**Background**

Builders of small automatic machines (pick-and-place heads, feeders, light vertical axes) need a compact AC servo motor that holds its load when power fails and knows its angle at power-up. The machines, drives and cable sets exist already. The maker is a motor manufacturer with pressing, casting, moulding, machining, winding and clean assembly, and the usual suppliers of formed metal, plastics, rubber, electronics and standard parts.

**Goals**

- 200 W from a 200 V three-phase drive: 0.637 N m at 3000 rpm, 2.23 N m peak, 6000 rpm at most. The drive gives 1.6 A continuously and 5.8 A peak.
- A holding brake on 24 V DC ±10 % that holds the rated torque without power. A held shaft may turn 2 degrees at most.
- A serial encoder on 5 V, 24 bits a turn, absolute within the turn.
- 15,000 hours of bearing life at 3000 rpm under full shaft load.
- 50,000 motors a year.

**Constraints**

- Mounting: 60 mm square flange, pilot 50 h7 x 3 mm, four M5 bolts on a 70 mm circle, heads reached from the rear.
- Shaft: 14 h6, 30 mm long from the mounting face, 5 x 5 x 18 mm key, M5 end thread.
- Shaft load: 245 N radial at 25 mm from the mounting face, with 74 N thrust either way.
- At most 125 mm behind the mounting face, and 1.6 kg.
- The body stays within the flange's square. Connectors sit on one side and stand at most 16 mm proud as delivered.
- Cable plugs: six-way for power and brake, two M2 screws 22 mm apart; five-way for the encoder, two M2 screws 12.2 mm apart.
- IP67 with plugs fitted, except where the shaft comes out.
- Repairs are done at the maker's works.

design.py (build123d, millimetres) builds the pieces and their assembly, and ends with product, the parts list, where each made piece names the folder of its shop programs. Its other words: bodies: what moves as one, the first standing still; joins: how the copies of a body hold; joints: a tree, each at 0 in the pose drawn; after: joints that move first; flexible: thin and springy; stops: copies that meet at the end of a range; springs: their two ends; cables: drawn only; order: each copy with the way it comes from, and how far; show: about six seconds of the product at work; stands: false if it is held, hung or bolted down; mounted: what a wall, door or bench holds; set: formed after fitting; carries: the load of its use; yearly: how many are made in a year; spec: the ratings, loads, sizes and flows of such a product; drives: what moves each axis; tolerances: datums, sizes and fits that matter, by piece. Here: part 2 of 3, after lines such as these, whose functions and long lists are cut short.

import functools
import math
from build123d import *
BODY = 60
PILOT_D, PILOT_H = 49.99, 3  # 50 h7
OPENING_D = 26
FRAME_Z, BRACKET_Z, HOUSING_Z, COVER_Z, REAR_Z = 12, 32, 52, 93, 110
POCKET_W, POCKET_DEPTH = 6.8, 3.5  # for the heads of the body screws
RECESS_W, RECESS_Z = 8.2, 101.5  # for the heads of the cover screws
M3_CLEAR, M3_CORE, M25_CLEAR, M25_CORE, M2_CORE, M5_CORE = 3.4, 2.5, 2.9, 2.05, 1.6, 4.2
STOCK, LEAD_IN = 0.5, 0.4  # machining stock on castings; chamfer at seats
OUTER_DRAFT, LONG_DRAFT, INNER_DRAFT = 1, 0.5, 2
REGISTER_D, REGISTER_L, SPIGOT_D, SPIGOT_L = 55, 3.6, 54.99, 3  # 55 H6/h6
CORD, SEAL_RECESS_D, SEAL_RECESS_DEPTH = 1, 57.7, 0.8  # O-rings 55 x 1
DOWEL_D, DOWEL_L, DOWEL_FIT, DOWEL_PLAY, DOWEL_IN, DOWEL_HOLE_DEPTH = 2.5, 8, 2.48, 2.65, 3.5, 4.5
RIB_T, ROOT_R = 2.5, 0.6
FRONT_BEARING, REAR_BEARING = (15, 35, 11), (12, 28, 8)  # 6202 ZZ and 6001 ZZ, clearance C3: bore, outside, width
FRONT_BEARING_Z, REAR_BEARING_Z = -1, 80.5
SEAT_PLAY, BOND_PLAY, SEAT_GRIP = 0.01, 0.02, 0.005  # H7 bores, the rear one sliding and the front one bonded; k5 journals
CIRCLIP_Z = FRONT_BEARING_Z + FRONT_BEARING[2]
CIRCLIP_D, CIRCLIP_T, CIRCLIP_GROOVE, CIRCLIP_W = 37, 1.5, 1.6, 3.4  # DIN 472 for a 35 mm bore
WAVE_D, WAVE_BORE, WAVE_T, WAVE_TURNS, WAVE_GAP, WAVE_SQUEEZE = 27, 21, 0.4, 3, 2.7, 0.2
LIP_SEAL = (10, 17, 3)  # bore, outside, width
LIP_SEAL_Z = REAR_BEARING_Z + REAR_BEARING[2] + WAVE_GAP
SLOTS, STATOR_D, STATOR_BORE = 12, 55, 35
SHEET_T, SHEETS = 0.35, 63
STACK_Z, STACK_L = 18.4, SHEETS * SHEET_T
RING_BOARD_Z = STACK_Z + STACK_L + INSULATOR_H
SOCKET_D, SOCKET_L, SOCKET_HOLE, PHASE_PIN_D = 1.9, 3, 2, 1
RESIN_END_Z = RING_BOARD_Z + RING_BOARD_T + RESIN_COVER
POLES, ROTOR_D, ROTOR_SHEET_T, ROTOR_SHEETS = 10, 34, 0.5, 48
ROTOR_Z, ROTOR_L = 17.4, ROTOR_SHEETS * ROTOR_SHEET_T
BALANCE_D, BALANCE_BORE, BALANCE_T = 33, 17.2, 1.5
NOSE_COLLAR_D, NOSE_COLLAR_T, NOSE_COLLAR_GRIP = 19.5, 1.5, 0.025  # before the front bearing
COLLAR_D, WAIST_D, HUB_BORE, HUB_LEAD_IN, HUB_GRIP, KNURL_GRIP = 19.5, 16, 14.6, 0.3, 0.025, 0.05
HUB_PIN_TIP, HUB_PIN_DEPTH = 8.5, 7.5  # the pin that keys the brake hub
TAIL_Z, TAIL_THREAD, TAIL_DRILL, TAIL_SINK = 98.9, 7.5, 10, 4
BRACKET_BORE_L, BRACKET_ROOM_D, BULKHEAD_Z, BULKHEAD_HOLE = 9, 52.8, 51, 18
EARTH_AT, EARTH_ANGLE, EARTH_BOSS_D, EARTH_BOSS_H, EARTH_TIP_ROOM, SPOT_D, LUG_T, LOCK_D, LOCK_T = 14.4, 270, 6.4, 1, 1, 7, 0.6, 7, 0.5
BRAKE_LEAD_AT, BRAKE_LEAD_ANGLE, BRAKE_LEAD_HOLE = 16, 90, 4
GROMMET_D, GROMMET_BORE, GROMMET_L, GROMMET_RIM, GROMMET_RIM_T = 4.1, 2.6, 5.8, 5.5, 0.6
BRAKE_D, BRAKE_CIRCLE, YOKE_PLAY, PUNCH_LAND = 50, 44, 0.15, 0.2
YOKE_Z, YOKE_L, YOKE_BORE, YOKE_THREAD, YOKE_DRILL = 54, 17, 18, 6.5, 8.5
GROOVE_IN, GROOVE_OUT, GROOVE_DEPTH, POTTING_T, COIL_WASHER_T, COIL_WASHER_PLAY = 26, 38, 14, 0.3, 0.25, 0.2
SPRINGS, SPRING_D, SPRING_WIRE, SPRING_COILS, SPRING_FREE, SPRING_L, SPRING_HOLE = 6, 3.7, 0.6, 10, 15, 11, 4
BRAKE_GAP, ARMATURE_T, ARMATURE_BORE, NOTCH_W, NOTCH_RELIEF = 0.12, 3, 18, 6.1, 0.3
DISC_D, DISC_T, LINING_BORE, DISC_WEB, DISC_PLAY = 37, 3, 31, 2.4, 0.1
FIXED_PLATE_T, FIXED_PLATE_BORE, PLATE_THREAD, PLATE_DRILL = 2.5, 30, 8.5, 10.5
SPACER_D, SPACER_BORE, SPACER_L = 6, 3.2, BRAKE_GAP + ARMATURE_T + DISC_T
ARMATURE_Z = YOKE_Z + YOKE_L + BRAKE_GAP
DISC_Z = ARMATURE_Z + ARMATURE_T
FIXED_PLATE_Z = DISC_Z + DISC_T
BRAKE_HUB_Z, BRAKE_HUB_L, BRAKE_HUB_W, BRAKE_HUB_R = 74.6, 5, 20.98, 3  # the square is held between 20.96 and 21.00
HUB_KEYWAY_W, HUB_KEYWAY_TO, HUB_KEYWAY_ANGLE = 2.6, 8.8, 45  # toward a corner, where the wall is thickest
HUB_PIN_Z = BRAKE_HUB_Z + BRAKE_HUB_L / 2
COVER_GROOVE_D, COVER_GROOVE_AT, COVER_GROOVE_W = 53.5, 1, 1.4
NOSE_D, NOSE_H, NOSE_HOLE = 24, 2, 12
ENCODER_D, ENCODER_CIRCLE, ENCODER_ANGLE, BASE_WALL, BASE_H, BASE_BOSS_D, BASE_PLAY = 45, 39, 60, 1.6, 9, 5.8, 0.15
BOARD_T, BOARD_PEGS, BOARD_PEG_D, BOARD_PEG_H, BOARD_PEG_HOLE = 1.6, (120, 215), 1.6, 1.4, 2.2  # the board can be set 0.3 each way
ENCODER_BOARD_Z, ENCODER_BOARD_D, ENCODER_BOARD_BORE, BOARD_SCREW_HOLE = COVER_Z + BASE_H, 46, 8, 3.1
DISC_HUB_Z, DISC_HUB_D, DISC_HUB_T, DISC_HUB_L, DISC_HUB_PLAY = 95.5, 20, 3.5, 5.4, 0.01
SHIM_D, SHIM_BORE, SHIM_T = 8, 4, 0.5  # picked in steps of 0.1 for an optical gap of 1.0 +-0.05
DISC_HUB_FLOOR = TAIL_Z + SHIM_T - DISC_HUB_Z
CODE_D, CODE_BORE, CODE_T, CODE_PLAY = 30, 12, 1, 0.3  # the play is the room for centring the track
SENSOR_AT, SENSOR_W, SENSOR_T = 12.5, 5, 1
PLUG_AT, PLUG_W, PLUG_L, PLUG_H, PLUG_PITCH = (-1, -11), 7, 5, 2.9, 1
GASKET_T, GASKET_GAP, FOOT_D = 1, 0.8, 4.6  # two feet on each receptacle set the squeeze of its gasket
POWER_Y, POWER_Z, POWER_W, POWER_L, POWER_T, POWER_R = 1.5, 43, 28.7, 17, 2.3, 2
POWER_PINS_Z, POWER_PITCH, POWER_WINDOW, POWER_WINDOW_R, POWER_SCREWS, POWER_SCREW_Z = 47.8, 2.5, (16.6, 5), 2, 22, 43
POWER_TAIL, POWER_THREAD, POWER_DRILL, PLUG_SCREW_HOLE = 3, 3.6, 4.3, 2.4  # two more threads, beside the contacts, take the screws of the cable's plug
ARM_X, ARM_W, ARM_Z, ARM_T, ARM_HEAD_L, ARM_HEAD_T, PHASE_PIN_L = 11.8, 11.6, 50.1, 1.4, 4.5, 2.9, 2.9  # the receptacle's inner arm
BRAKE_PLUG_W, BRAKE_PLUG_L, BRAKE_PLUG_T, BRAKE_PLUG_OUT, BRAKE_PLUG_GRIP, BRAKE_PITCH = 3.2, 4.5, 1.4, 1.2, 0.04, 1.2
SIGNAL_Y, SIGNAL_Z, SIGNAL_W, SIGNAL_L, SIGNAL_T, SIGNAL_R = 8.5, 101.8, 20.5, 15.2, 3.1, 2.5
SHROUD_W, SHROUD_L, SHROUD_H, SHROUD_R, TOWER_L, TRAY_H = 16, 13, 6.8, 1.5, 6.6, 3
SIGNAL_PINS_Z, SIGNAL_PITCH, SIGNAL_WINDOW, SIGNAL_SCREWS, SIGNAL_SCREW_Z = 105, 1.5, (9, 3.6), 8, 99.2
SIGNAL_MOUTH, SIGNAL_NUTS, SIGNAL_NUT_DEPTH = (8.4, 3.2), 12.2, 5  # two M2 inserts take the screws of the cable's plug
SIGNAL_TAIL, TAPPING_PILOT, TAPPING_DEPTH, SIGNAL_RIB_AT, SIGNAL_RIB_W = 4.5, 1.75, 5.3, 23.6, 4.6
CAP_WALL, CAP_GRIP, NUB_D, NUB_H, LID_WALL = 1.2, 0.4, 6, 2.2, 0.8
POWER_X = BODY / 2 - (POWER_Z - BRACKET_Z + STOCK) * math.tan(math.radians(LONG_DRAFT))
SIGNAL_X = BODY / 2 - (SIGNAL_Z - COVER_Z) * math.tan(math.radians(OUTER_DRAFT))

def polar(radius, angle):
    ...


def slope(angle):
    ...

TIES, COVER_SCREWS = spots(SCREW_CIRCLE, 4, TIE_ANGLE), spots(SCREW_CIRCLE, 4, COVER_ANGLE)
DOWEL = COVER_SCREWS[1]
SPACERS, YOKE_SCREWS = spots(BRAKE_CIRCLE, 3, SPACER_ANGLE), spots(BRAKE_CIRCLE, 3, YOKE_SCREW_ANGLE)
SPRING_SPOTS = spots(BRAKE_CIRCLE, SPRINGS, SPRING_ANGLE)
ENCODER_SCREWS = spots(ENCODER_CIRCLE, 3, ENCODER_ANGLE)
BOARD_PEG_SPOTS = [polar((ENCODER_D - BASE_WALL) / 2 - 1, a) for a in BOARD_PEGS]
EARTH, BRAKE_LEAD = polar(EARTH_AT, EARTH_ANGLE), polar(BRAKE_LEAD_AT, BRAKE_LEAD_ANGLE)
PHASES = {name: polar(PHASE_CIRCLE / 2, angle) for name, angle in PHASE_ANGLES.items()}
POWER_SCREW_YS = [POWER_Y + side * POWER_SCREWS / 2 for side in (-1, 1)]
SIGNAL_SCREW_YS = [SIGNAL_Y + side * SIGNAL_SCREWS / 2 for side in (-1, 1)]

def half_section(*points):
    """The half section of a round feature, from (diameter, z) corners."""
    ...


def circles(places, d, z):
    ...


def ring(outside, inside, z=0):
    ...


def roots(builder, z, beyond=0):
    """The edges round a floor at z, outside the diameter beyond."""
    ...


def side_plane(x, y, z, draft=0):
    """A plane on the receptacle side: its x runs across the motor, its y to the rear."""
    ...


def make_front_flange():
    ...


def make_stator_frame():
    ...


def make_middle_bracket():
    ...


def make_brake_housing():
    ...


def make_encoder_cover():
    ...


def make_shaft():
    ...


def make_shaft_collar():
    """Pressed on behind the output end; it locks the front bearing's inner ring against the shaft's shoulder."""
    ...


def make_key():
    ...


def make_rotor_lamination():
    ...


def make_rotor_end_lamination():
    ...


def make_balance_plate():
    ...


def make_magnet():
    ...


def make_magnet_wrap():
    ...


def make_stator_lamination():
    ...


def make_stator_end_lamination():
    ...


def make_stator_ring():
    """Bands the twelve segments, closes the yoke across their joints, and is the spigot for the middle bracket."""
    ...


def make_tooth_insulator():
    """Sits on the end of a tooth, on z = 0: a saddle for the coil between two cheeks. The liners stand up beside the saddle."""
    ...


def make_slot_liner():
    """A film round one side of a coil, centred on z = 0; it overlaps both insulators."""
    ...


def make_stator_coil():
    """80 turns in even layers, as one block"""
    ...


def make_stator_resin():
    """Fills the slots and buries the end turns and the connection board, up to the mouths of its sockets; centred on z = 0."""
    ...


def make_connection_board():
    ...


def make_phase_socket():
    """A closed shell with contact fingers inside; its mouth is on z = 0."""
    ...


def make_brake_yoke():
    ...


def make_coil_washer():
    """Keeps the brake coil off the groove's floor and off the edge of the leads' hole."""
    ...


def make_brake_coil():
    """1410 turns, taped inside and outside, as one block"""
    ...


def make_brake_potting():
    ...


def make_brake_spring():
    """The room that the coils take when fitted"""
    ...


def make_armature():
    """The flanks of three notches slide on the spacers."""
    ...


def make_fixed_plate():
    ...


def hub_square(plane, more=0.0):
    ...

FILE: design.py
def disc_blank(stock):
    """The friction disc as pressed, with stock on both linings and in its hole, which has a lead-in at each end."""
    relief = (DISC_T - DISC_WEB) / 2
    side = [(0, relief), (LINING_BORE - 1, relief), (LINING_BORE + stock / relief, -stock), (DISC_D - 0.1, -stock)]
    with BuildPart() as disc:
        revolve(half_section(*side, (DISC_D, DISC_T / 2), *[(d, DISC_T - z) for d, z in side[::-1]]), Axis.Z)
        for face in (Plane.XY.offset(relief), Plane.YX.offset(relief - DISC_T)):
            extrude(hub_square(face, DISC_PLAY + 2 * HUB_LEAD_IN), HUB_LEAD_IN + stock, taper=45, mode=Mode.SUBTRACT)
            extrude(hub_square(face, DISC_PLAY - stock), DISC_WEB / 2, taper=OUTER_DRAFT, mode=Mode.SUBTRACT)
    return disc.part


def make_friction_disc():
    with BuildPart() as disc:
        add(disc_blank(STOCK / 2))
        extrude(circles([(0, 0)], 2 * DISC_D, 0), DISC_T, mode=Mode.INTERSECT)
        extrude(hub_square(Plane.XY, DISC_PLAY), DISC_T, mode=Mode.SUBTRACT)
    return disc.part


def hub_hole(bore):
    with BuildSketch() as sketch:
        Circle(bore / 2)
        with Locations(Rot(Z=HUB_KEYWAY_ANGLE)):
            RectangleRounded(HUB_KEYWAY_TO, HUB_KEYWAY_W, 0.3, align=(Align.MIN, Align.CENTER))
    return sketch.sketch


def hub_blank(bore=HUB_BORE):
    with BuildPart() as blank:
        extrude(hub_square(Plane.XY), BRAKE_HUB_L - LEAD_IN)
        extrude(hub_square(Plane.XY.offset(BRAKE_HUB_L - LEAD_IN), -2 * PUNCH_LAND), LEAD_IN, taper=45)  # the disc's lead-in, with a land for the punch
        extrude(hub_hole(bore), BRAKE_HUB_L, mode=Mode.SUBTRACT)
    return blank.part


def make_brake_hub():
    with BuildPart() as hub:
        add(hub_blank())
    return hub.part


def make_brake_spacer():
    with BuildPart() as spacer:
        extrude(ring(SPACER_D, SPACER_BORE), SPACER_L)
    return spacer.part


# ================================================================ encoder
def make_disc_hub():
    bore, floor, pilot, c = LIP_SEAL[0] + DISC_HUB_PLAY, DISC_HUB_FLOOR, CODE_BORE - CODE_PLAY, 0.3
    with BuildPart() as hub:
        revolve(half_section((bore + 2 * c, 0), (DISC_HUB_D - 2 * c, 0), (DISC_HUB_D, c), (DISC_HUB_D, DISC_HUB_T), (pilot, DISC_HUB_T), (pilot, DISC_HUB_L - c), (pilot - 2 * c, DISC_HUB_L),
                             (M3_CLEAR, DISC_HUB_L), (M3_CLEAR, floor), (bore, floor), (bore, c)), Axis.Z)
    return hub.part


def make_encoder_shim():
    with BuildPart() as shim:
        extrude(ring(SHIM_D, SHIM_BORE), SHIM_T)
    return shim.part


def make_code_disc():
    with BuildPart() as disc:
        extrude(ring(CODE_D, CODE_BORE), CODE_T)
    return disc.part


def make_encoder_base():
    inner, lean = ENCODER_D - 2 * BASE_WALL, 2 * slope(OUTER_DRAFT) * BASE_H
    with BuildPart() as base:
        revolve(half_section((NOSE_D + BASE_PLAY, 0), (ENCODER_D + lean, 0), (ENCODER_D, BASE_H), (inner + lean, BASE_H), (inner, BASE_WALL), (NOSE_D + BASE_PLAY + 0.05, BASE_WALL)), Axis.Z)
        extrude(circles(ENCODER_SCREWS, BASE_BOSS_D, 0), BASE_H, taper=OUTER_DRAFT)
        extrude(circles(BOARD_PEG_SPOTS, 2 * BOARD_PEG_D, 0), BASE_H, taper=OUTER_DRAFT)
        fillet(roots(base, BASE_WALL, NOSE_D + 1), ROOT_R)
        extrude(circles(BOARD_PEG_SPOTS, BOARD_PEG_D, BASE_H), BOARD_PEG_H, taper=INNER_DRAFT)
        extrude(circles(ENCODER_SCREWS, M25_CLEAR, 0), BASE_H, taper=LONG_DRAFT, mode=Mode.SUBTRACT)
    return base.part


def make_encoder_board():
    with BuildPart() as board:
        extrude(ring(ENCODER_BOARD_D, ENCODER_BOARD_BORE), BOARD_T)
        extrude(circles(ENCODER_SCREWS, BOARD_SCREW_HOLE, 0), BOARD_T, mode=Mode.SUBTRACT)
        extrude(circles(BOARD_PEG_SPOTS, BOARD_PEG_HOLE, 0), BOARD_T, mode=Mode.SUBTRACT)
    return board.part


def make_optical_sensor():
    with BuildPart() as sensor:
        Box(SENSOR_W, SENSOR_W, SENSOR_T, align=(Align.CENTER, Align.CENTER, Align.MAX))
        with Locations((0, 0, -SENSOR_T)):
            Box(SENSOR_W - 2, SENSOR_W - 2, 0.2, mode=Mode.SUBTRACT)
    return sensor.part


def make_harness_connector():
    """A keyed five-way socket with the harness plug in it; the wires leave toward +x."""
    with BuildPart() as connector:
        Box(PLUG_L, PLUG_W, PLUG_H, align=(Align.CENTER, Align.CENTER, Align.MIN))
        with Locations((PLUG_L / 2, 0, PLUG_H / 2)):
            Box(1.5, PLUG_W - 0.6, PLUG_H - 0.8, align=(Align.MIN, Align.CENTER, Align.CENTER))
    return connector.part


# ================================================================ receptacles; each stands on z = 0 with its y to the rear
POWER_SLOT, SIGNAL_SLOT = POWER_PINS_Z - POWER_Z, SIGNAL_PINS_Z - SIGNAL_Z
POWER_SEAT, SIGNAL_SEAT = 0.6, 1.6  # plastic under the screw heads
POWER_PAD = side_plane(POWER_X, POWER_Y, POWER_Z, LONG_DRAFT).location * Pos(Z=GASKET_GAP)
PLUG_SCREW_SPOTS = [(y - POWER_Y, POWER_SLOT) for y in POWER_SCREW_YS]
SIGNAL_NUT_SPOTS = [(side * SIGNAL_NUTS / 2, SIGNAL_SLOT) for side in (-1, 1)]
BRAKE_PLUG_AT = (ARM_X + ARM_HEAD_L / 2, ARM_W / 2 + BRAKE_PLUG_OUT, ARM_Z - ARM_HEAD_T / 2)


def make_brake_plug(grip=0.0):
    """A two-way plug with a keying rib and a friction lock; its leads leave at the origin, toward +y."""
    with BuildPart() as plug:
        with BuildSketch(Plane.XZ):
            Rectangle(BRAKE_PLUG_W - grip, BRAKE_PLUG_T - grip)
            with Locations((BRAKE_PITCH / 2, BRAKE_PLUG_T / 2)):
                Rectangle(0.6, 0.6)
        extrude(amount=BRAKE_PLUG_L)
    return plug.part


def receptacle_arm():
    """In the motor's coordinates. It carries the contacts inward: three pins for the stator, and in its head the brake's socket and the earth lead."""
    with BuildPart() as arm:
        with Locations((ARM_X, 0, ARM_Z)):
            Box(POWER_X - ARM_X, ARM_W, ARM_T, align=(Align.MIN, Align.CENTER, Align.MAX))
            Box(ARM_HEAD_L, ARM_W, ARM_HEAD_T, align=(Align.MIN, Align.CENTER, Align.MAX))
        extrude(circles(PHASES.values(), PHASE_PIN_D, ARM_Z - ARM_T), -PHASE_PIN_L)
        chamfer(arm.edges().group_by(Axis.Z)[0], 0.25)
        add(Pos(BRAKE_PLUG_AT) * make_brake_plug(BRAKE_PLUG_GRIP), mode=Mode.SUBTRACT)
    return arm.part


def make_power_receptacle():
    with BuildPart() as receptacle:
        with BuildSketch():
            RectangleRounded(POWER_W, POWER_L, POWER_R)
        extrude(amount=POWER_T)
        fillet(receptacle.edges().group_by(Axis.Z)[-1], 0.4)
        with BuildSketch():
            with Locations((0, POWER_SLOT)):
                RectangleRounded(POWER_WINDOW[0] - 0.4, POWER_WINDOW[1] - 0.4, POWER_WINDOW_R - 0.2)
        extrude(amount=-POWER_TAIL)
        add(POWER_PAD.inverse() * receptacle_arm())
        with BuildSketch(Plane.XY.offset(POWER_T)):  # a cavity for each contact
            with Locations((0, POWER_SLOT)), GridLocations(POWER_PITCH, 0, 6, 1):
                Rectangle(1.6, 2.4)
                Rectangle(0.6, 1.2, mode=Mode.SUBTRACT)
            with Locations((POWER_PITCH / 2, POWER_SLOT - 1.2)):  # keyway
                Rectangle(1, 1)
        extrude(amount=-POWER_T - 1.5, mode=Mode.SUBTRACT)
        extrude(circles(PLUG_SCREW_SPOTS, PLUG_SCREW_HOLE, 0), POWER_T, mode=Mode.SUBTRACT)
        feet = [(y - POWER_Y, POWER_SCREW_Z - POWER_Z) for y in POWER_SCREW_YS]
        extrude(circles(feet, FOOT_D, 0), -GASKET_GAP)
        with Locations(*[(x, y, POWER_T) for x, y in feet]):
            CounterBoreHole(1.1, 2.2, POWER_T - POWER_SEAT)
    return receptacle.part


def gasket(width, length, radius, window, window_at, screws, screws_at):
    with BuildPart() as sheet:
        with BuildSketch():
            RectangleRounded(width, length, radius)
            with Locations((0, window_at)):
                RectangleRounded(*window, 1, mode=Mode.SUBTRACT)
            with Locations((0, screws_at)), GridLocations(screws, 0, 2, 1):
                Circle(FOOT_D / 2 + 0.1, mode=Mode.SUBTRACT)
        extrude(amount=-GASKET_T)
    return sheet.part


def make_power_gasket():
    with BuildPart() as sheet:
        add(gasket(POWER_W, POWER_L, POWER_R, POWER_WINDOW, POWER_SLOT, POWER_SCREWS, POWER_SCREW_Z - POWER_Z))
        extrude(circles(PLUG_SCREW_SPOTS, PLUG_SCREW_HOLE, 0), -GASKET_T, mode=Mode.SUBTRACT)
    return sheet.part


def make_encoder_gasket():
    return gasket(SIGNAL_W, SIGNAL_L, SIGNAL_R, SIGNAL_WINDOW, SIGNAL_SLOT, SIGNAL_SCREWS, SIGNAL_SCREW_Z - SIGNAL_Z)


def make_encoder_receptacle():
    with BuildPart() as receptacle:
        with BuildSketch():
            RectangleRounded(SIGNAL_W, SIGNAL_L, SIGNAL_R)
        extrude(amount=SIGNAL_T)
        fillet(receptacle.edges().group_by(Axis.Z)[-1], 0.8)
        with BuildSketch(Plane.XY.offset(SIGNAL_T)):
            RectangleRounded(SHROUD_W, SHROUD_L, SHROUD_R)
        extrude(amount=TRAY_H)
        with BuildSketch(Plane.XY.offset(SIGNAL_T)):
            with Locations((0, (SHROUD_L - TOWER_L) / 2)):
                RectangleRounded(SHROUD_W, TOWER_L, SHROUD_R)
        extrude(amount=SHROUD_H)
        with BuildSketch(Plane.XY.offset(SIGNAL_SEAT)):
            with Locations((0, SIGNAL_SCREW_Z - SIGNAL_Z)):
                RectangleRounded(SHROUD_W - 2, 4.6, 1)
        extrude(amount=SHROUD_H, mode=Mode.SUBTRACT)
        with BuildSketch():
            with Locations((0, SIGNAL_SLOT)):
                RectangleRounded(SIGNAL_WINDOW[0] - 0.6, SIGNAL_WINDOW[1] - 0.6, 0.8)
        extrude(amount=1.5 - SIGNAL_TAIL)
        with BuildSketch(Plane.XY.offset(SIGNAL_T + SHROUD_H)):
            with Locations((0, SIGNAL_SLOT)):
                Rectangle(*SIGNAL_MOUTH)
            with Locations((SIGNAL_PITCH, SIGNAL_SLOT - 1.6)):  # keyway
                Rectangle(1, 1)
        extrude(amount=1 - SHROUD_H, mode=Mode.SUBTRACT)
        extrude(circles(SIGNAL_NUT_SPOTS, 2, SIGNAL_T + SHROUD_H), -SIGNAL_NUT_DEPTH, mode=Mode.SUBTRACT)
        with BuildSketch(Plane.XY.offset(-SIGNAL_TAIL)):
            with Locations((0, SIGNAL_SLOT)), GridLocations(SIGNAL_PITCH, 0, 5, 1):
                Rectangle(0.6, 0.6)
        extrude(amount=SIGNAL_TAIL + SIGNAL_T + SHROUD_H - 1.5)
        feet = [(y - SIGNAL_Y, SIGNAL_SCREW_Z - SIGNAL_Z) for y in SIGNAL_SCREW_YS]
        extrude(circles(feet, FOOT_D, 0), -GASKET_GAP)
        extrude(circles(feet, 2.4, -GASKET_GAP), GASKET_GAP + SIGNAL_SEAT, mode=Mode.SUBTRACT)
    return receptacle.part


def make_encoder_cap():
    """A rubber shipping cap with a nub to pull it by; its mouth is on z = 0."""
    inner, top = SHROUD_H - 0.3, SHROUD_H - 0.3 + CAP_WALL
    with BuildPart() as cap:
        with BuildSketch():
            RectangleRounded(SHROUD_W + 2 * CAP_WALL + 0.3, SHROUD_L + 2 * CAP_WALL + 0.3, SHROUD_R + CAP_WALL)
        extrude(amount=top, taper=INNER_DRAFT)
        fillet(cap.edges().group_by(Axis.Z)[-1], CAP_WALL)
        extrude(circles([(0, 0)], NUB_D, top), NUB_H, taper=15)
        fillet(cap.edges().group_by(Axis.Z)[-1], 1.5)
        with BuildSketch():
            RectangleRounded(SHROUD_W - CAP_GRIP, SHROUD_L - CAP_GRIP, SHROUD_R)
        extrude(amount=inner, taper=LONG_DRAFT, mode=Mode.SUBTRACT)
    return cap.part


def make_power_cap():
    """A thin shipping lid over the power receptacle; its mouth is on z = 0."""
    with BuildPart() as cap:
        with BuildSketch():
            RectangleRounded(POWER_W + 2 * LID_WALL + 0.1, POWER_L + 2 * LID_WALL + 0.1, POWER_R + LID_WALL)
        extrude(amount=POWER_T + LID_WALL, taper=OUTER_DRAFT)
        fillet(cap.edges().group_by(Axis.Z)[-1], 0.5)
        with BuildSketch():
            RectangleRounded(POWER_W - CAP_GRIP, POWER_L - CAP_GRIP, POWER_R)
        extrude(amount=POWER_T, taper=LONG_DRAFT, mode=Mode.SUBTRACT)
        fillet(roots(cap, POWER_T), 0.3)
    return cap.part


# ================================================================ standard parts
def bearing_shoulder(bore, outside):
    return bore + (outside - bore) / 4


def ball_track(bore, outside, width, play=0.0):
    """The room that the balls sweep."""
    with BuildPart() as track:
        with Locations((0, 0, width / 2)):
            Torus((bore + outside) / 4, 0.15 * (outside - bore) + play)
    return track.part


def make_inner_ring(bore, outside, width):
    with BuildPart() as inner:
        extrude(ring(bearing_shoulder(bore, outside), bore), width)
        chamfer(inner.edges().filter_by(GeomType.CIRCLE), 0.3)
        add(ball_track(bore, outside, width, 0.02), mode=Mode.SUBTRACT)
    return inner.part


def make_outer_ring(bore, outside, width):
    """With balls, cage and both shields."""
    lip, land = bearing_shoulder(bore, outside) + 0.08, outside - (outside - bore) / 4
    face = [(lip, 1.2), (lip + 1.2, 1.2), (lip + 1.6, 0.3), (land - 1.6, 0.3), (land - 1, 0.8), (land, 0.8), (land, 0), (outside - 1, 0), (outside, 0.5)]
    with BuildPart() as outer:
        revolve(half_section(*face, *[(d, width - z) for d, z in face[::-1]]), Axis.Z)
        add(ball_track(bore, outside, width))
    return outer.part


def make_circlip():
    with BuildPart() as clip:
        with BuildSketch():
            Circle(CIRCLIP_D / 2)
            with Locations((0, 0.6)):
                Circle(CIRCLIP_D / 2 - CIRCLIP_W + 0.6, mode=Mode.SUBTRACT)
            eyes = [polar(CIRCLIP_D / 2 - 3.2, 90 + side * 17) for side in (-1, 1)]
            with Locations(*eyes):
                Circle(2.3)
                Circle(1.25, mode=Mode.SUBTRACT)
            Polygon((0, 0), polar(CIRCLIP_D, 81), polar(CIRCLIP_D, 99), align=None, mode=Mode.SUBTRACT)
        extrude(amount=CIRCLIP_T)
    return clip.part


def make_wave_washer():
    """Three turns that lie crest to crest, a little higher than the gap that they sit in; free, they stand 6.7 high"""
    lap = WAVE_T / 8
    pitch = (WAVE_GAP + WAVE_SQUEEZE - lap) / WAVE_TURNS
    rise = (pitch + lap - WAVE_T) / 2
    with BuildPart() as washer:
        for k in range(WAVE_TURNS):
            rims = [Edge.make_spline([(*polar(d / 2, a), k * pitch + rise * (1 + (-1) ** k * math.cos(math.radians(3 * a))) - WAVE_SQUEEZE / 2) for a in range(30, 390, 15)],
                                     periodic=True, parameters=list(range(25))) for d in (WAVE_BORE + k % 2 * lap, WAVE_D - k % 2 * lap)]
            add(Solid.extrude(Face.make_surface_from_curves(*rims), (0, 0, WAVE_T)))
    return washer.part


def make_lip_seal():
    bore, outside, width = LIP_SEAL
    with BuildPart() as seal:
        revolve(half_section((outside, 0), (outside, width), (bore + 2, width), (bore, 1), (bore, 0.5), (bore + 1.2, 0.5), (bore + 3, width - 1), (outside - 2, width - 1), (outside - 2, 0)), Axis.Z)
    return seal.part


def make_o_ring(bore):
    with BuildPart() as o_ring:
        Torus((bore + CORD) / 2, CORD / 2)
    return o_ring.part


def make_grommet():
    with BuildPart() as grommet:
        revolve(half_section((GROMMET_BORE + 1, -GROMMET_RIM_T), (GROMMET_RIM, -GROMMET_RIM_T), (GROMMET_RIM, 0), (GROMMET_D, 0), (GROMMET_D, GROMMET_L - 1),
                             (GROMMET_D - 0.6, GROMMET_L), (GROMMET_BORE, GROMMET_L), (GROMMET_BORE, 0)), Axis.Z)
    return grommet.part


def make_dowel():
    with BuildPart() as dowel:
        extrude(circles([(0, 0)], DOWEL_D, 0), DOWEL_L)
        chamfer(dowel.edges().filter_by(GeomType.CIRCLE), 0.3)
    return dowel.part


def make_earth_lug():
    """A crimped ring terminal for M3; the wire leaves toward +x."""
    with BuildPart() as lug:
        with BuildSketch():
            Circle(2.8)
            Rectangle(7, 2, align=(Align.MIN, Align.CENTER))
            Circle(1.6, mode=Mode.SUBTRACT)
        extrude(amount=LUG_T)
        with BuildSketch(Plane.YZ.offset(4)):
            with Locations((0, 0.9)):
                Circle(1.1)
        extrude(amount=3)
    return lug.part


def make_lock_washer():
    """DIN 137 for M3, pressed flat."""
    with BuildPart() as washer:
        extrude(ring(LOCK_D, 3.2), LOCK_T)
    return washer.part


def make_cap_screw(length):
    """ISO 4762, M3."""
    d, head, key = 3, 5.5, 2.5
    with BuildPart() as screw:
        revolve(half_section((0, -length), (0.77 * d, -length), (d, 0.12 * d - length), (d, 0), (head, 0), (head, 0.9 * d), (head - 0.17 * d, d), (0, d)), Axis.Z)
        with BuildSketch(Plane.XY.offset(d)):
            RegularPolygon(key / 2, 6, major_radius=False)
        extrude(amount=-0.55 * d, mode=Mode.SUBTRACT)
    return screw.part


def make_button_screw(length):
    """ISO 7380, M3."""
    d, head, high, key = 3, 5.7, 1.65, 2
    with BuildPart() as screw:
        with BuildSketch(Plane.XZ):
            with BuildLine():
                Polyline((key / 2 + 0.3, high), (0, high), (0, -length), (0.385 * d, -length), (d / 2, 0.12 * d - length), (d / 2, 0), (head / 2, 0), (head / 2, 0.25))
                RadiusArc((head / 2, 0.25), (key / 2 + 0.3, high), -3.7)
            make_face()
        revolve(axis=Axis.Z)
        with BuildSketch(Plane.XY.offset(high)):
            RegularPolygon(key / 2, 6, major_radius=False)
        extrude(amount=-0.35 * d, mode=Mode.SUBTRACT)
    return screw.part


def make_pan_screw(d, length):
    """ISO 7045; the screw for plastics has the same form."""
    head, high = {2: (4, 1.6), 2.2: (4.2, 1.8), 2.5: (5, 2.1), 3: (5.6, 2.4)}[d]
    with BuildPart() as screw:
        revolve(half_section((0, -length), (0.77 * d, -length), (d, 0.12 * d - length), (d, 0), (head, 0), (head, high), (0, high)), Axis.Z)
        fillet(screw.edges().group_by(Axis.Z)[-1], high / 2)
        with BuildSketch(Plane.XY.offset(high)):
            Rectangle(head / 2, head / 8)
            Rectangle(head / 8, head / 2)
        extrude(amount=-high / 2, mode=Mode.SUBTRACT)
    return screw.part


# ================================================================ assembly
MOTOR = Plane((0, 0, BODY / 2), x_dir=(-1, 0, 0), z_dir=(0, 1, 0)).location
FLIP = Rot(X=180)
POWER_PLACE = MOTOR * POWER_PAD
SIGNAL_PLACE = MOTOR * side_plane(SIGNAL_X, SIGNAL_Y, SIGNAL_Z, OUTER_DRAFT).location * Pos(Z=GASKET_GAP)
TEETH = [k * 360 / SLOTS for k in range(SLOTS)]
STACK_MIDDLE = STACK_Z + STACK_L / 2
BRAKE_COIL_Z = YOKE_Z + YOKE_L - GROOVE_DEPTH + COIL_WASHER_T
HUB_TURN = 90 - HUB_KEYWAY_ANGLE
SPRING_Z = ARMATURE_Z - SPRING_L
EARTH_Z, LUG_ANGLE = BULKHEAD_Z - EARTH_BOSS_H, EARTH_ANGLE + 105


def at(z, place=(0, 0), turn=0):
    return MOTOR * Pos(*place, z) * Rot(Z=turn)


if __name__ == "__main__":
    stator_lamination, end_lamination, rotor_lamination, magnet = make_stator_lamination(), make_stator_end_lamination(), make_rotor_lamination(), make_magnet()
    insulator, liner, coil, socket = make_tooth_insulator(), make_slot_liner(), make_stator_coil(), make_phase_socket()
    balance_plate, spring, spacer, dowel, body_seal = make_balance_plate(), make_brake_spring(), make_brake_spacer(), make_dowel(), make_o_ring(STATOR_D)
    front_screw, rear_screw, plate_screw, yoke_screw = make_cap_screw(35), make_cap_screw(45), make_cap_screw(16), make_button_screw(8)
    encoder_screw, power_screw, signal_screw = make_pan_screw(2.5, 16), make_pan_screw(2, 4), make_pan_screw(2.2, 7)
    assembly = Compound(children=[
        at(0) * make_front_flange(),  # Front flange-1
        at(FRAME_Z) * make_stator_frame(),  # Stator frame-1
        at(BRACKET_Z) * make_middle_bracket(),  # Middle bracket-1
        at(HOUSING_Z) * make_brake_housing(),  # Brake housing-1
        at(COVER_Z) * make_encoder_cover(),  # Encoder cover-1
        *[at(POCKET_DEPTH, p) * FLIP * front_screw for p in TIES],  # Front body screw
        *[at(COVER_Z - POCKET_DEPTH, p) * rear_screw for p in TIES],  # Rear body screw
        *[at(RECESS_Z, p) * encoder_screw for p in COVER_SCREWS],  # Cover screw
        *[at(z, DOWEL) * dowel for z in (FRAME_Z - DOWEL_IN, BRACKET_Z + DOWEL_IN - DOWEL_L, HOUSING_Z - DOWEL_IN)],  # Dowel
        *[at(z) * body_seal for z in (FRAME_Z + SEAL_RECESS_DEPTH / 2, BRACKET_Z - SEAL_RECESS_DEPTH / 2, HOUSING_Z + SEAL_RECESS_DEPTH / 2)],  # Body seal
        at(COVER_Z + COVER_GROOVE_AT + COVER_GROOVE_W / 2) * make_o_ring(COVER_GROOVE_D),  # Cover seal-1
        at(0) * make_shaft(),  # Shaft-1
        at(0) * make_key(),  # Key-1
        at(FRONT_BEARING_Z - NOSE_COLLAR_T) * make_shaft_collar(),  # Shaft collar-1
        at(HUB_PIN_Z, (0, HUB_PIN_TIP)) * Rot(X=90) * dowel,  # Hub pin-1

        at(FRONT_BEARING_Z) * make_inner_ring(*FRONT_BEARING),  # Front bearing inner ring-1
        at(FRONT_BEARING_Z) * make_outer_ring(*FRONT_BEARING),  # Front bearing outer ring-1
        at(CIRCLIP_Z) * make_circlip(),  # Circlip-1
        at(REAR_BEARING_Z) * make_inner_ring(*REAR_BEARING),  # Rear bearing inner ring-1
        at(REAR_BEARING_Z) * make_outer_ring(*REAR_BEARING),  # Rear bearing outer ring-1
        at(REAR_BEARING_Z + REAR_BEARING[2]) * make_wave_washer(),  # Wave washer-1
        at(LIP_SEAL_Z) * make_lip_seal(),  # Lip seal-1
        *[at(ROTOR_Z + k * ROTOR_SHEET_T) * rotor_lamination for k in range(ROTOR_SHEETS - 1)],  # Rotor lamination
        at(ROTOR_Z + ROTOR_L - ROTOR_SHEET_T) * make_rotor_end_lamination(),  # Rotor end lamination-1
        *[at(z) * balance_plate for z in (ROTOR_Z - BALANCE_T, ROTOR_Z + ROTOR_L)],  # Balance plate
        *[at(ROTOR_Z, turn=k * 360 / POLES) * magnet for k in range(POLES)],  # Rotor magnet
        at(ROTOR_Z) * make_magnet_wrap(),  # Magnet wrap-1
        *[at(STACK_Z + k * SHEET_T, turn=a) * stator_lamination for a in TEETH for k in range(SHEETS - 1)],  # Stator lamination
        *[at(STACK_Z + STACK_L - SHEET_T, turn=a) * end_lamination for a in TEETH],  # Stator end lamination
        *[at(STACK_MIDDLE, turn=a) * end * Pos(Z=STACK_L / 2) * insulator for a in TEETH for end in (FLIP, Rot())],  # Tooth insulator
        *[at(STACK_MIDDLE, turn=a) * side * liner for a in TEETH for side in (FLIP, Rot())],  # Slot liner
        *[at(STACK_MIDDLE, turn=a) * coil for a in TEETH],  # Stator coil
        at(STACK_Z) * make_stator_ring(),  # Stator ring-1
        at(STACK_MIDDLE) * make_stator_resin(),  # Stator resin-1
        at(RING_BOARD_Z) * make_connection_board(),  # Connection board-1
        *[at(RESIN_END_Z, p) * socket for p in PHASES.values()],  # Phase socket
        at(YOKE_Z) * make_brake_yoke(),  # Brake yoke-1
        at(BRAKE_COIL_Z - COIL_WASHER_T) * make_coil_washer(),  # Coil washer-1
        at(BRAKE_COIL_Z) * make_brake_coil(),  # Brake coil-1
        at(BRAKE_COIL_Z) * make_brake_potting(),  # Brake potting-1
        at(BULKHEAD_Z, BRAKE_LEAD) * make_grommet(),  # Lead grommet-1
        MOTOR * Pos(BRAKE_PLUG_AT) * make_brake_plug(),  # Brake plug-1
        *[at(BULKHEAD_Z, p) * FLIP * yoke_screw for p in YOKE_SCREWS],  # Yoke screw
        *[at(SPRING_Z, p) * spring for p in SPRING_SPOTS],  # Brake spring
        at(ARMATURE_Z) * make_armature(),  # Brake armature-1
        at(DISC_Z, turn=HUB_TURN) * make_friction_disc(),  # Friction disc-1
        at(BRAKE_HUB_Z, turn=HUB_TURN) * make_brake_hub(),  # Brake hub-1
        *[at(YOKE_Z + YOKE_L, p) * spacer for p in SPACERS],  # Brake spacer
        at(FIXED_PLATE_Z) * make_fixed_plate(),  # Brake plate-1
        *[at(FIXED_PLATE_Z + FIXED_PLATE_T, p) * plate_screw for p in SPACERS],  # Plate screw
        at(TAIL_Z) * make_encoder_shim(),  # Encoder shim-1
        at(DISC_HUB_Z) * make_disc_hub(),  # Disc hub-1
        at(DISC_HUB_Z + DISC_HUB_T) * make_code_disc(),  # Code disc-1
        at(DISC_HUB_Z + DISC_HUB_L) * make_cap_screw(8),  # Hub screw-1
        at(COVER_Z) * make_encoder_base(),  # Encoder base-1
        at(ENCODER_BOARD_Z) * make_encoder_board(),  # Encoder board-1
        at(ENCODER_BOARD_Z, (-SENSOR_AT, 0)) * make_optical_sensor(),  # Optical sensor-1
        at(ENCODER_BOARD_Z + BOARD_T, PLUG_AT) * make_harness_connector(),  # Harness connector-1
        *[at(ENCODER_BOARD_Z + BOARD_T, p) * encoder_screw for p in ENCODER_SCREWS],  # Board screw
        at(EARTH_Z, EARTH, LUG_ANGLE) * FLIP * make_earth_lug(),  # Earth lug-1
        at(EARTH_Z - LUG_T, EARTH) * FLIP * make_lock_washer(),  # Earth washer-1
        at(EARTH_Z - LUG_T - LOCK_T, EARTH) * FLIP * make_pan_screw(3, 5),  # Earth screw-1
        POWER_PLACE * make_power_receptacle(),  # Power receptacle-1
        POWER_PLACE * make_power_gasket(),  # Power gasket-1
        *[POWER_PLACE * Pos(y - POWER_Y, POWER_SCREW_Z - POWER_Z, POWER_SEAT) * power_screw for y in POWER_SCREW_YS],  # Power receptacle screw
        POWER_PLACE * make_power_cap(),  # Power cap-1
        SIGNAL_PLACE * make_encoder_receptacle(),  # Encoder receptacle-1
        SIGNAL_PLACE * make_encoder_gasket(),  # Encoder gasket-1
        *[SIGNAL_PLACE * Pos(y - SIGNAL_Y, SIGNAL_SCREW_Z - SIGNAL_Z, SIGNAL_SEAT) * signal_screw for y in SIGNAL_SCREW_YS],  # Encoder receptacle screw
        SIGNAL_PLACE * Pos(Z=SIGNAL_T + 0.3) * make_encoder_cap(),  # Encoder cap-1
    ])


# ================================================================ product
def world(x, y, z, place=MOTOR):
    return [round(v, 3) for v in (place * Pos(x, y, z)).position]


def copies(piece, count, first=1):
    return [f"{piece}-{first + k}" for k in range(count)]


def put(names, way=None, travel=None, **words):
    step = {"put": [names] if isinstance(names, str) else names, **words}
    return {**step, "from": way, "travel": travel} if way else step


def made(folder, material, finish):
    return {"folder": folder, "material": material, "finish": finish}


def fit(d, z, band, position=None):
    """A round feature on the piece's axis; band: an ISO 286 band or [under, over], on the size as drawn."""
    return {"at": [0, 0, z], "d": d, "size": band, **({"position": position} if position else {})}


def level(radius, z, band):
    return {"at": [radius, 0, z], "place": band}


def drawing(seat, register, *features):
    """seat: (radius, z) on the face that the piece stands on; register: (diameter, z) of what centres it, if anything does."""
    datums = [[seat[0], 0, seat[1]], *([[register[0] / 2, 0, register[1]]] if register else [])]
    return {"general": "ISO 2768-mK", "datums": datums, "features": list(features)}


def wire(d, colour, *points):
    """A lead inside the housing, through (x, y, z) points, each with its direction."""
    return {"d": d, "finish": f"{colour} plastic", "through": [["housing", world(*p), [round(v, 3) for v in (-way[0], way[2], way[1])]] for p, way in points]}


FRONT, BACK, SIDE, UP = [0, -1, 0], [0, 1, 0], [-1, 0, 0], [0, 0, 1]
AXIS = world(0, 0, 0)
PILOT_H7, FRONT_SEAT_H7, REAR_SEAT_H7, JOURNAL_K5 = [-0.015, 0.01], [-0.02, 0.005], [-0.01, 0.011], [-0.004, 0.004]  # 50 h7, 35 H7, 28 H7, 15 k5 and 12 k5
SPIGOT_H6, SHRINK_BAND, HUB_SEAT_BAND, DISC_HUB_H7 = [-0.009, 0.01], [-0.01, 0.009], [-0.005, 0.005], [-0.01, 0.005]  # 55 h6, the frame's bore, the brake hub's seat, 10 H7
TRUE_RUN, GROUND_RUN = 0.025, 0.01  # position of turned seats and registers, and of the shaft's ground ones
LENGTH_BAND, GAP_BAND = 0.03, 0.01  # for the lengths between the bearings, and for the three parts that set the brake's gap and the flanks of the brake hub's square
JOINT_R, LINING_R = (SEAL_RECESS_D + 1) / 2, (LINING_BORE + DISC_D) / 4
STACKS = [[*copies("Stator lamination", SHEETS - 1, 1 + k * (SHEETS - 1)), f"Stator end lamination-{k + 1}"] for k in range(SLOTS)]
INSULATORS = [copies("Tooth insulator", 2, 1 + 2 * k) for k in range(SLOTS)]
LINERS = [copies("Slot liner", 2, 1 + 2 * k) for k in range(SLOTS)]
COILS, SOCKETS, MAGNETS = copies("Stator coil", SLOTS), copies("Phase socket", len(PHASES)), copies("Rotor magnet", POLES)
CORE = [*copies("Rotor lamination", ROTOR_SHEETS - 1), "Rotor end lamination-1"]
SIGNAL_PINS = [(SIGNAL_X + GASKET_GAP - SIGNAL_TAIL, SIGNAL_Y + (k - 2) * SIGNAL_PITCH, SIGNAL_PINS_Z) for k in range(5)]
PLUG_PINS = [(PLUG_AT[0] + PLUG_L / 2 + 1.5, PLUG_AT[1] + (k - 2) * PLUG_PITCH, ENCODER_BOARD_Z + BOARD_T + PLUG_H / 2) for k in range(5)]
LUG_END = (EARTH[0] + polar(7, LUG_ANGLE)[0], EARTH[1] + polar(7, LUG_ANGLE)[1], EARTH_Z - 0.9)
OUT, ACROSS, FORE = (1, 0, 0), (0, 1, 0), (0, 0, -1)
POWER_WIRE, BRAKE_WIRE, SIGNAL_WIRE = 1.2, 0.9, 0.7
BRAKE_BEND, BRAKE_RUN, BRAKE_RUN_ANGLES = 3.3, 15.6, (77, 52)  # the brake's leads run inside the stator's end
HARNESS_TURNS_X = (13, 9)  # the harness takes a detour, so that the cover can be lifted off


def u_turn(centre, radius, z, start, way):
    """Half a circle from the angle start; way is 1 to the left, -1 to the right."""
    return [((centre[0] + polar(radius, a)[0], centre[1] + polar(radius, a)[1], z), (*polar(1, a + way * 90), 0)) for a in (start, start + way * 90, start + way * 180)]


def earth_lead():
    x, _, z = BRAKE_PLUG_AT
    return wire(POWER_WIRE, "green", (LUG_END, (*polar(1, LUG_ANGLE), 0)), ((x, -ARM_W / 2, z), ACROSS))


def brake_lead(side):
    x, y, z = BRAKE_PLUG_AT
    start, mouth = polar(BRAKE_LEAD_AT + side * BRAKE_PITCH / 2, BRAKE_LEAD_ANGLE), BULKHEAD_Z - GROMMET_RIM_T
    run = [((*polar(BRAKE_RUN + side * BRAKE_PITCH / 2, a), mouth - BRAKE_BEND), (*polar(1, a - 90), 0)) for a in BRAKE_RUN_ANGLES]
    return wire(BRAKE_WIRE, "yellow", ((*start, BRAKE_COIL_Z), FORE), ((*start, mouth), FORE), *run, ((x + side * BRAKE_PITCH / 2, y, z), (0, -1, 0)))


def harness_wire(k, colour):
    """An S over the encoder board."""
    radius, side, z = (SIGNAL_Y - PLUG_AT[1]) / 4, (k - 2) * PLUG_PITCH, PLUG_PINS[k][2]
    first, second = (HARNESS_TURNS_X[0], PLUG_AT[1] + radius), (HARNESS_TURNS_X[1], SIGNAL_Y - radius)
    return wire(SIGNAL_WIRE, colour, (PLUG_PINS[k], OUT), *u_turn(first, radius - side, z, -90, 1), *u_turn(second, radius + side, z, 270, -1), (SIGNAL_PINS[k], OUT))


def pack_steps(sheets):
    """The die presses each sheet on to the one before, and gives out the whole pack."""
    return [put(sheets[0]), *[put(sheet, BACK, 2) for sheet in sheets[1:]]]


def segment_steps(k):
    """One tooth is insulated and wound on its own; the liners' flaps stand open for the winding, and are folded down after it."""
    return [put(f"@pack {k + 1}"), put(INSULATORS[k][0], FRONT, 5), put(INSULATORS[k][1], BACK, 5), *[put(liner, FRONT, 32) for liner in LINERS[k]], put(COILS[k], in_place="wound")]


product = {
    "name": "AC servo motor, 200 W, 60 mm flange, with holding brake and encoder",
    "yearly": 50000,
    "pieces": {
        "Front flange": made("front_flange", "aluminium A380", "black paint"),  # its mounting face and the pilot's rim are masked and stay bright
        "Stator frame": made("stator_frame", "aluminium A380", "black paint"),
        "Middle bracket": made("middle_bracket", "aluminium A380", "black paint"),
        "Brake housing": made("brake_housing", "aluminium A380", "black paint"),
        "Encoder cover": made("encoder_cover", "PBT-GF30 V0", "black plastic"),
        "Shaft": made("shaft", "steel C45", "steel"),
        "Shaft collar": made("shaft_collar", "steel C45", "steel"),
        "Rotor lamination": made("rotor_lamination", "electrical steel M400-50A", "steel"),
        "Rotor end lamination": made("rotor_end_lamination", "electrical steel M400-50A", "steel"),
        "Balance plate": made("balance_plate", "brass C260", "brass"),
        "Stator lamination": made("stator_lamination", "electrical steel M270-35A", "steel"),
        "Stator end lamination": made("stator_end_lamination", "electrical steel M270-35A", "steel"),
        "Stator ring": made("stator_ring", "mild steel S235", "steel"),
        "Tooth insulator": made("tooth_insulator", "PBT-GF30 V0", "white plastic"),
        "Slot liner": {**made("slot_liner", "PET", "white plastic"), "set": True},
        "Connection board": made("connection_board", "FR4", "green plastic"),
        "Brake yoke": made("brake_yoke", "sintered steel", "blackened steel"),  # of soft magnetic iron powder
        "Coil washer": made("coil_washer", "PET", "white plastic"),
        "Brake spring": made("brake_spring", "spring steel", "steel"),
        "Brake armature": made("brake_armature", "steel DC01", "zinc steel"),
        "Friction disc": made("friction_disc", "bakelite", "brown plastic"),  # a phenolic brake lining with a friction of 0.3, and never less than 0.22, new, hot or damp
        "Brake hub": made("brake_hub", "sintered steel", "steel"),
        "Brake spacer": made("brake_spacer", "stainless steel 303", "stainless steel"),
        "Brake plate": made("brake_plate", "steel DC01", "zinc steel"),
        "Disc hub": made("disc_hub", "stainless steel 303", "stainless steel"),
        "Encoder base": made("encoder_base", "PPS-GF40", "dark grey plastic"),
        "Encoder board": made("encoder_board", "FR4", "green plastic"),
        "Encoder cap": made("encoder_cap", "rubber EPDM", "black rubber"),
        "Power cap": {**made("power_cap", "LDPE", "clear"), "flexible": True},
        "Key": {"bought": "parallel key 5 x 5 x 18, JIS B 1301, one end round", "material": "steel C45", "finish": "steel"},
        "Front bearing inner ring": {"bought": "BEARING 6202 ZZ C3", "material": "steel", "finish": "steel"},
        "Front bearing outer ring": {"bought": "BEARING 6202 ZZ C3", "material": "steel", "finish": "steel"},
        "Rear bearing inner ring": {"bought": "BEARING 6001 ZZ C3", "material": "steel", "finish": "steel"},
        "Rear bearing outer ring": {"bought": "BEARING 6001 ZZ C3", "material": "steel", "finish": "steel"},
        "Circlip": {"bought": "internal retaining ring DIN 472 35 x 1.5", "material": "spring steel", "finish": "blackened steel", "flexible": True},
        "Wave washer": {"bought": "crest-to-crest wave spring 27 x 21 x 0.4, three turns, for a 28 mm bearing, free height 6.7, 100 N at 2.7", "material": "spring steel", "finish": "steel", "flexible": True},
        "Lip seal": {"bought": "shaft lip seal G 10 x 17 x 3, NBR", "material": "rubber NBR", "finish": "black rubber"},
        "Body seal": {"bought": "ORING 55x1", "material": "rubber NBR"},
        "Cover seal": {"bought": "ORING 53.5x1", "material": "rubber NBR"},
        "Dowel": {"bought": "ISO2338 2.5x8"},
        "Hub pin": {"bought": "ISO2338 2.5x8"},
        "Rotor magnet": {"bought": "NdFeB N42SH loaf magnet 24 x 8.2 x 2.5, nickel plated", "material": "NdFeB", "finish": "nickel", "grams": 2.9},
        "Magnet wrap": {"bought": "glass fibre banding tape with epoxy, wound and cured", "material": "glass fibre", "finish": "#c9b877 plastic", "grams": 2},
        "Stator coil": {"bought": "enamelled copper winding wire 0.375 mm, grade 1, 80 turns, 0.89 ohm", "material": "copper", "finish": "copper", "grams": 5.7},
        "Stator resin": {"bought": "filled epoxy casting resin, class F", "material": "epoxy", "finish": "dark grey plastic", "grams": 14},
        "Phase socket": {"bought": "closed solder-in pin socket for a 1 mm pin, 8 A, gold plated", "material": "brass C360", "finish": "brass"},
        "Brake coil": {"bought": "self-bonding enamelled copper wire 0.18 mm, grade 1B, 1410 turns: brake coil 24 V 6 W, holds 1.0 N m", "material": "copper", "finish": "copper", "grams": 33},
        "Brake potting": {"bought": "epoxy potting resin", "material": "epoxy", "finish": "black plastic", "grams": 2},
        "Lead grommet": {"bought": "sleeve grommet for a 4 mm hole, bore 2.6, NBR", "material": "rubber NBR", "finish": "black rubber"},
        "Brake plug": {"bought": "keyed two-way crimp plug, pitch 1.2, 50 V 2 A", "material": "PA6", "finish": "white plastic", "grams": 0.05},
        "Encoder shim": {"bought": "shim ring DIN 988 4 x 8, picked from 0.2 to 0.8", "material": "steel", "finish": "steel"},
        "Code disc": {"bought": "reflective glass encoder code disc 30 x 12 x 1, with a single-turn absolute track and 1024 lines", "material": "glass", "finish": "chrome", "grams": 1.5},
        "Optical sensor": {"bought": "reflective optical absolute encoder sensor with LED, for both tracks, 24 bits a turn, 3.3 V 0.1 W", "material": "epoxy", "finish": "black plastic", "grams": 0.1},
        "Harness connector": {"bought": "JST SH five-way socket SM05B-SRSS-TB with its keyed plug, 1 A", "material": "PA6", "finish": "white plastic", "grams": 0.2},
        "Power receptacle": {"bought": "six-way servo power and brake receptacle with inner phase pins, brake socket and earth lead, keyed, 250 V 7 A, IP67", "material": "PBT-GF30 V0", "finish": "black plastic", "grams": 4},
        "Power gasket": {"bought": "panel gasket of the power receptacle, NBR 1.0, 40 Shore A", "material": "rubber NBR", "finish": "black rubber"},
        "Encoder receptacle": {"bought": "five-way servo encoder receptacle, keyed, 30 V 1 A, IP67", "material": "PBT-GF30 V0", "finish": "black plastic", "grams": 3,
                               "threads": [{"male": False, "d": 2, "pitch": 0.4, "from": [*p, SIGNAL_T + SHROUD_H], "to": [*p, SIGNAL_T + SHROUD_H - SIGNAL_NUT_DEPTH]} for p in SIGNAL_NUT_SPOTS]},
        "Encoder gasket": {"bought": "panel gasket of the encoder receptacle, NBR 1.0, 40 Shore A", "material": "rubber NBR", "finish": "black rubber"},
        "Earth lug": {"bought": "crimp ring terminal M3, 0.5 mm2", "material": "copper", "finish": "tin"},
        "Front body screw": {"bought": "ISO4762 M3x35", "finish": "blackened steel"},
        "Rear body screw": {"bought": "ISO4762 M3x45", "finish": "blackened steel"},
        "Cover screw": {"bought": "ISO7045 M2.5x16", "finish": "blackened steel"},
        "Yoke screw": {"bought": "ISO7380 M3x8"},
        "Plate screw": {"bought": "ISO4762 M3x16"},
        "Hub screw": {"bought": "ISO4762 M3x8"},
        "Board screw": {"bought": "ISO7045 M2.5x16"},
        "Earth washer": {"bought": "DIN137 M3"},
        "Earth screw": {"bought": "ISO7045 M3x5"},
        "Power receptacle screw": {"bought": "ISO7045 M2x4"},
        "Encoder receptacle screw": {"bought": "thread-forming pan screw for plastics, 2.2 x 7, blunt point", "material": "steel", "finish": "zinc steel",
                                     "threads": [{"male": True, "d": 2.2, "pitch": -0.98, "from": [0, 0, 0], "to": [0, 0, -7]}]},
    },
    "bodies": {
        "housing": ["Front flange-1"],
        "rotor": ["Shaft-1", "Key-1", "Shaft collar-1", "Front bearing inner ring-1", "Rear bearing inner ring-1", *CORE, *copies("Balance plate", 2), *MAGNETS, "Magnet wrap-1",
                  "Hub pin-1", "Brake hub-1", "Friction disc-1", "Encoder shim-1", "Disc hub-1", "Code disc-1", "Hub screw-1"],  # the friction disc also slides on its hub, within the brake's gap
        "armature": ["Brake armature-1"],
    },
    "joins": [
        *[[name, "Shaft-1", "press"] for name in ("Front bearing inner ring-1", "Rear bearing inner ring-1", "Key-1", "Shaft collar-1", "Hub pin-1", "Brake hub-1", *CORE)],
        *[[a, b, "press"] for pack in (CORE, *STACKS) for a, b in zip(pack, pack[1:])],  # the interlocks
        ["Balance plate-1", CORE[0], "glue"],
        ["Balance plate-2", CORE[-1], "glue"],
        *[[name, other, "glue"] for name in MAGNETS for other in ("Balance plate-1", "Magnet wrap-1")],  # its main bond is to its flat on all sheets of the core
        ["Code disc-1", "Disc hub-1", "glue"],
        *[[stack[SHEETS // 2], "Stator ring-1", "glue"] for stack in STACKS],  # the bond takes in every sheet
        ["Stator ring-1", "Stator frame-1", "press"],  # a shrink fit
        *[[name, "Stator resin-1", "glue"] for k in range(SLOTS) for name in (COILS[k], *INSULATORS[k], *LINERS[k], STACKS[k][0])],
        *[[name, "Connection board-1", "solder"] for name in (*COILS, *SOCKETS)],
        ["Connection board-1", "Stator resin-1", "glue"],
        ["Brake potting-1", "Brake yoke-1", "glue"],
        ["Brake coil-1", "Brake potting-1", "glue"],
        ["Coil washer-1", "Brake potting-1", "glue"],
        ["Brake plug-1", "Power receptacle-1", "press"],
        ["Front bearing outer ring-1", "Front flange-1", "glue"],  # with retaining compound, against the shoulder; the circlip backs it up
        ["Lead grommet-1", "Middle bracket-1", "press"],
        ["Circlip-1", "Front flange-1", "snap"],
        ["Lip seal-1", "Brake housing-1", "press"],
        ["Dowel-1", "Front flange-1", "press"],
        ["Dowel-2", "Middle bracket-1", "press"],
        ["Dowel-3", "Middle bracket-1", "press"],
        ["Optical sensor-1", "Encoder board-1", "solder"],
        ["Harness connector-1", "Encoder board-1", "solder"],
        ["Encoder cap-1", "Encoder receptacle-1", "press"],
        ["Power cap-1", "Power receptacle-1", "press"],
    ],
    "joints": [
        # the brake coil pulls the armature in, and the springs push it back
        {"name": "brake release", "type": "slide", "on": "housing", "moves": "armature", "at": world(0, 0, ARMATURE_Z), "axis": FRONT, "range": [0, BRAKE_GAP]},
        {"name": "shaft", "type": "hinge", "on": "housing", "moves": "rotor", "at": AXIS, "axis": FRONT, "after": {"brake release": BRAKE_GAP}},
    ],
    "stops": [
        {"joint": "brake release", "at": 0, "between": ["Brake armature-1", "Friction disc-1"]},
        {"joint": "brake release", "at": BRAKE_GAP, "between": ["Brake armature-1", "Brake yoke-1"]},
    ],
    "springs": [{"copy": name, "from": ["housing", world(*p, SPRING_Z)], "to": ["armature", world(*p, ARMATURE_Z)]} for name, p in zip(copies("Brake spring", SPRINGS), SPRING_SPOTS)],
    "drives": [
        {"joint": "shaft", "by": ["Stator coil-1", "Rotor magnet-1"], "rated": 0.637, "peak": 2.23, "speed": 36000, "brake": True},  # all coils and magnets work; 3000 rpm rated, 6000 rpm at most
    ],
    # Supply rails, all from the servo drive and its cabinet, which also hold the fuses, the overload trip, the stop circuit and the brake's varistor:
    #   W, V, U: 200 V three-phase, 1.6 A rated, 5.8 A peak; power receptacle 2 to 4, its three inner pins, phase sockets, connection board, twelve coils in star
    #   earth: power receptacle 1, its 0.5 mm2 lead, ring lug under its own screw and spring washer, on bare metal of the middle bracket
    #   brake: 24 V DC, 0.25 A, no polarity; power receptacle 5 and 6, brake plug, two 0.2 mm2 wires, brake coil; without power the springs hold the shaft
    #   encoder: 5 V DC, 0.1 A; encoder receptacle, five-wire harness (5 V, 0 V, data +, data -, shield), encoder board, optical sensor
    "cables": [
        earth_lead(),
        *[brake_lead(side) for side in (1, -1)],
        *[harness_wire(k, colour) for k, colour in enumerate(("red", "black", "blue", "white", "grey"))],
    ],
    # Every metric screw but the earth screw goes in with thread locker.
    "order": [
        {"group": "rotor pack", "steps": pack_steps(CORE)},
        {"group": "rotor", "steps": [
            put("Shaft-1"), put("Balance plate-1", BACK, 85), put("@rotor pack", BACK, 85), put(MAGNETS, BACK, 30), put("Balance plate-2", BACK, 60),
            put("Magnet wrap-1", in_place="wound"), put("Hub pin-1", UP, 10)]},  # then cured, magnetised and balanced
        *[{"group": f"pack {k + 1}", "steps": pack_steps(STACKS[k])} for k in range(SLOTS)],
        *[{"group": f"segment {k + 1}", "steps": segment_steps(k)} for k in range(SLOTS)],
        {"group": "connection board", "steps": [put("Connection board-1"), put(SOCKETS, BACK, 5)]},
        {"group": "stator", "steps": [
            put("@segment 1"), *[put(f"@segment {k + 1}", BACK, 38) for k in range(1, SLOTS)],
            put("Stator ring-1", BACK, 32), put("@connection board", BACK, 5), put("Stator resin-1", in_place="poured"),  # under vacuum, with pins of the mould in the sockets
            put("Stator frame-1", FRONT, 25),  # hot, over the tabs and down to its shoulder
            put("Body seal-2", BACK, 20)]},
        {"group": "brake magnet", "steps": [put("Brake yoke-1"), put("Coil washer-1", BACK, 16), put("Brake coil-1", BACK, 16), put("Brake potting-1", in_place="poured")]},
        {"group": "bracket", "steps": [
            put("Middle bracket-1"), put("Dowel-2", FRONT, 8), put("Dowel-3", BACK, 8), put("@brake magnet", BACK, 10), put(copies("Yoke screw", 3), FRONT, 30), put("Lead grommet-1", FRONT, 28),
            put("Power gasket-1", SIDE, 5), put("Power receptacle-1", SIDE, 22), put(copies("Power receptacle screw", 2), SIDE, 10),
            put("Earth lug-1", FRONT, 20), put("Earth washer-1", FRONT, 20), put("Earth screw-1", FRONT, 25),
            put("Brake plug-1", path=[[0, 0, BRAKE_PLUG_L], [0, -25, 0]])]},  # all wiring is done and tested here, in the open bracket
        {"group": "rear housing", "steps": [put("Brake housing-1"), put("Lip seal-1", FRONT, 45), put("Wave washer-1", FRONT, 45), put("Cover seal-1", BACK, 8)]},
        {"group": "encoder board", "steps": [put("Encoder board-1"), put("Optical sensor-1", FRONT, 5), put("Harness connector-1", BACK, 5)]},
        {"group": "cover", "steps": [
            put("Encoder cover-1"), put("Encoder gasket-1", SIDE, 5), put("Encoder receptacle-1", SIDE, 10), put(copies("Encoder receptacle screw", 2), SIDE, 15)]},
        {"group": "flange", "steps": [
            put("Front flange-1"), put(["Front bearing inner ring-1", "Front bearing outer ring-1"], BACK, 20), put("Circlip-1", BACK, 8), put("Dowel-1", BACK, 8), put("Body seal-1", BACK, 8)]},
        put("@rotor"),  # it stands in the nest with the shaft's tip on the anvil, so that no press loads a bearing's balls
        put("@bracket", BACK, 75),  # on to a ring of the nest, which centres it by its register
        put(copies("Brake spring", SPRINGS), BACK, 15),
        put(copies("Brake spacer", 3), BACK, 10),
        put("Brake armature-1", BACK, 30),
        put("Brake hub-1", BACK, 26),  # over its pin and on to its shoulder, while the armature is held down
        put("Friction disc-1", BACK, 26),
        put("Brake plate-1", BACK, 24),
        put(copies("Plate screw", 3), BACK, 20),
        put(["Rear bearing inner ring-1", "Rear bearing outer ring-1"], BACK, 20),  # by its inner ring; the work is then turned over, with the shaft's tail on the anvil
        put("@stator", FRONT, 90),  # guided over the magnets by a jig; dowel and register lead the receptacle's pins into its sockets
        put("@flange", FRONT, 50),  # pressed by a sleeve on the bearing's inner ring, through the pilot's opening
        put("Shaft collar-1", FRONT, 32),
        put(copies("Front body screw", 4), FRONT, 40),
        put("Body seal-3", BACK, 50),
        put("@rear housing", BACK, 50),
        put(copies("Rear body screw", 4), BACK, 55),
        put("Encoder base-1", BACK, 10),
        put("Encoder shim-1", BACK, 6),  # picked after the shaft's end is gauged from the base's top
        put("Disc hub-1", BACK, 10),
        put("Hub screw-1", BACK, 12),
        put("Code disc-1", BACK, 8),  # its track is centred within 0.003 on the turning shaft under a camera, then the bond is cured by light
        put("@encoder board", BACK, 8),  # shifted to the best signal before its screws are tightened
        put(copies("Board screw", 3), BACK, 20),  # then run against a master encoder: the error table and the poles' angle go into the board's memory
        put("@cover", BACK, 18),  # its harness is plugged into the board first
        put(copies("Cover screw", 4), BACK, 28),
        put(["Power cap-1", "Encoder cap-1"], SIDE, 10),
        put("Key-1", UP, 6),
    ],
    "show": [
        {"move": {"brake release": BRAKE_GAP}, "seconds": 0.5},
        {"move": {"shaft": 1080}, "seconds": 2.5},
        {"move": {"shaft": 900}, "seconds": 0.8},
        {"move": {"shaft": 0}, "seconds": 2},
        {"move": {"brake release": 0}, "seconds": 0.5},
    ],
    "carries": [{"on": ["Shaft-1"], "newtons": 245}],  # radial, 25 mm before the mounting face
    "tolerances": {
        "Front flange": drawing((JOINT_R, 0), (PILOT_D, -PILOT_H / 2), fit(PILOT_D, -PILOT_H / 2, PILOT_H7), fit(FRONT_BEARING[1] + BOND_PLAY, CIRCLIP_Z / 2, FRONT_SEAT_H7, TRUE_RUN),
                                fit(SPIGOT_D, FRAME_Z + SPIGOT_L / 2, SPIGOT_H6, TRUE_RUN), level(OPENING_D / 2 + 2, FRONT_BEARING_Z, LENGTH_BAND), level(JOINT_R, FRAME_Z, LENGTH_BAND)),
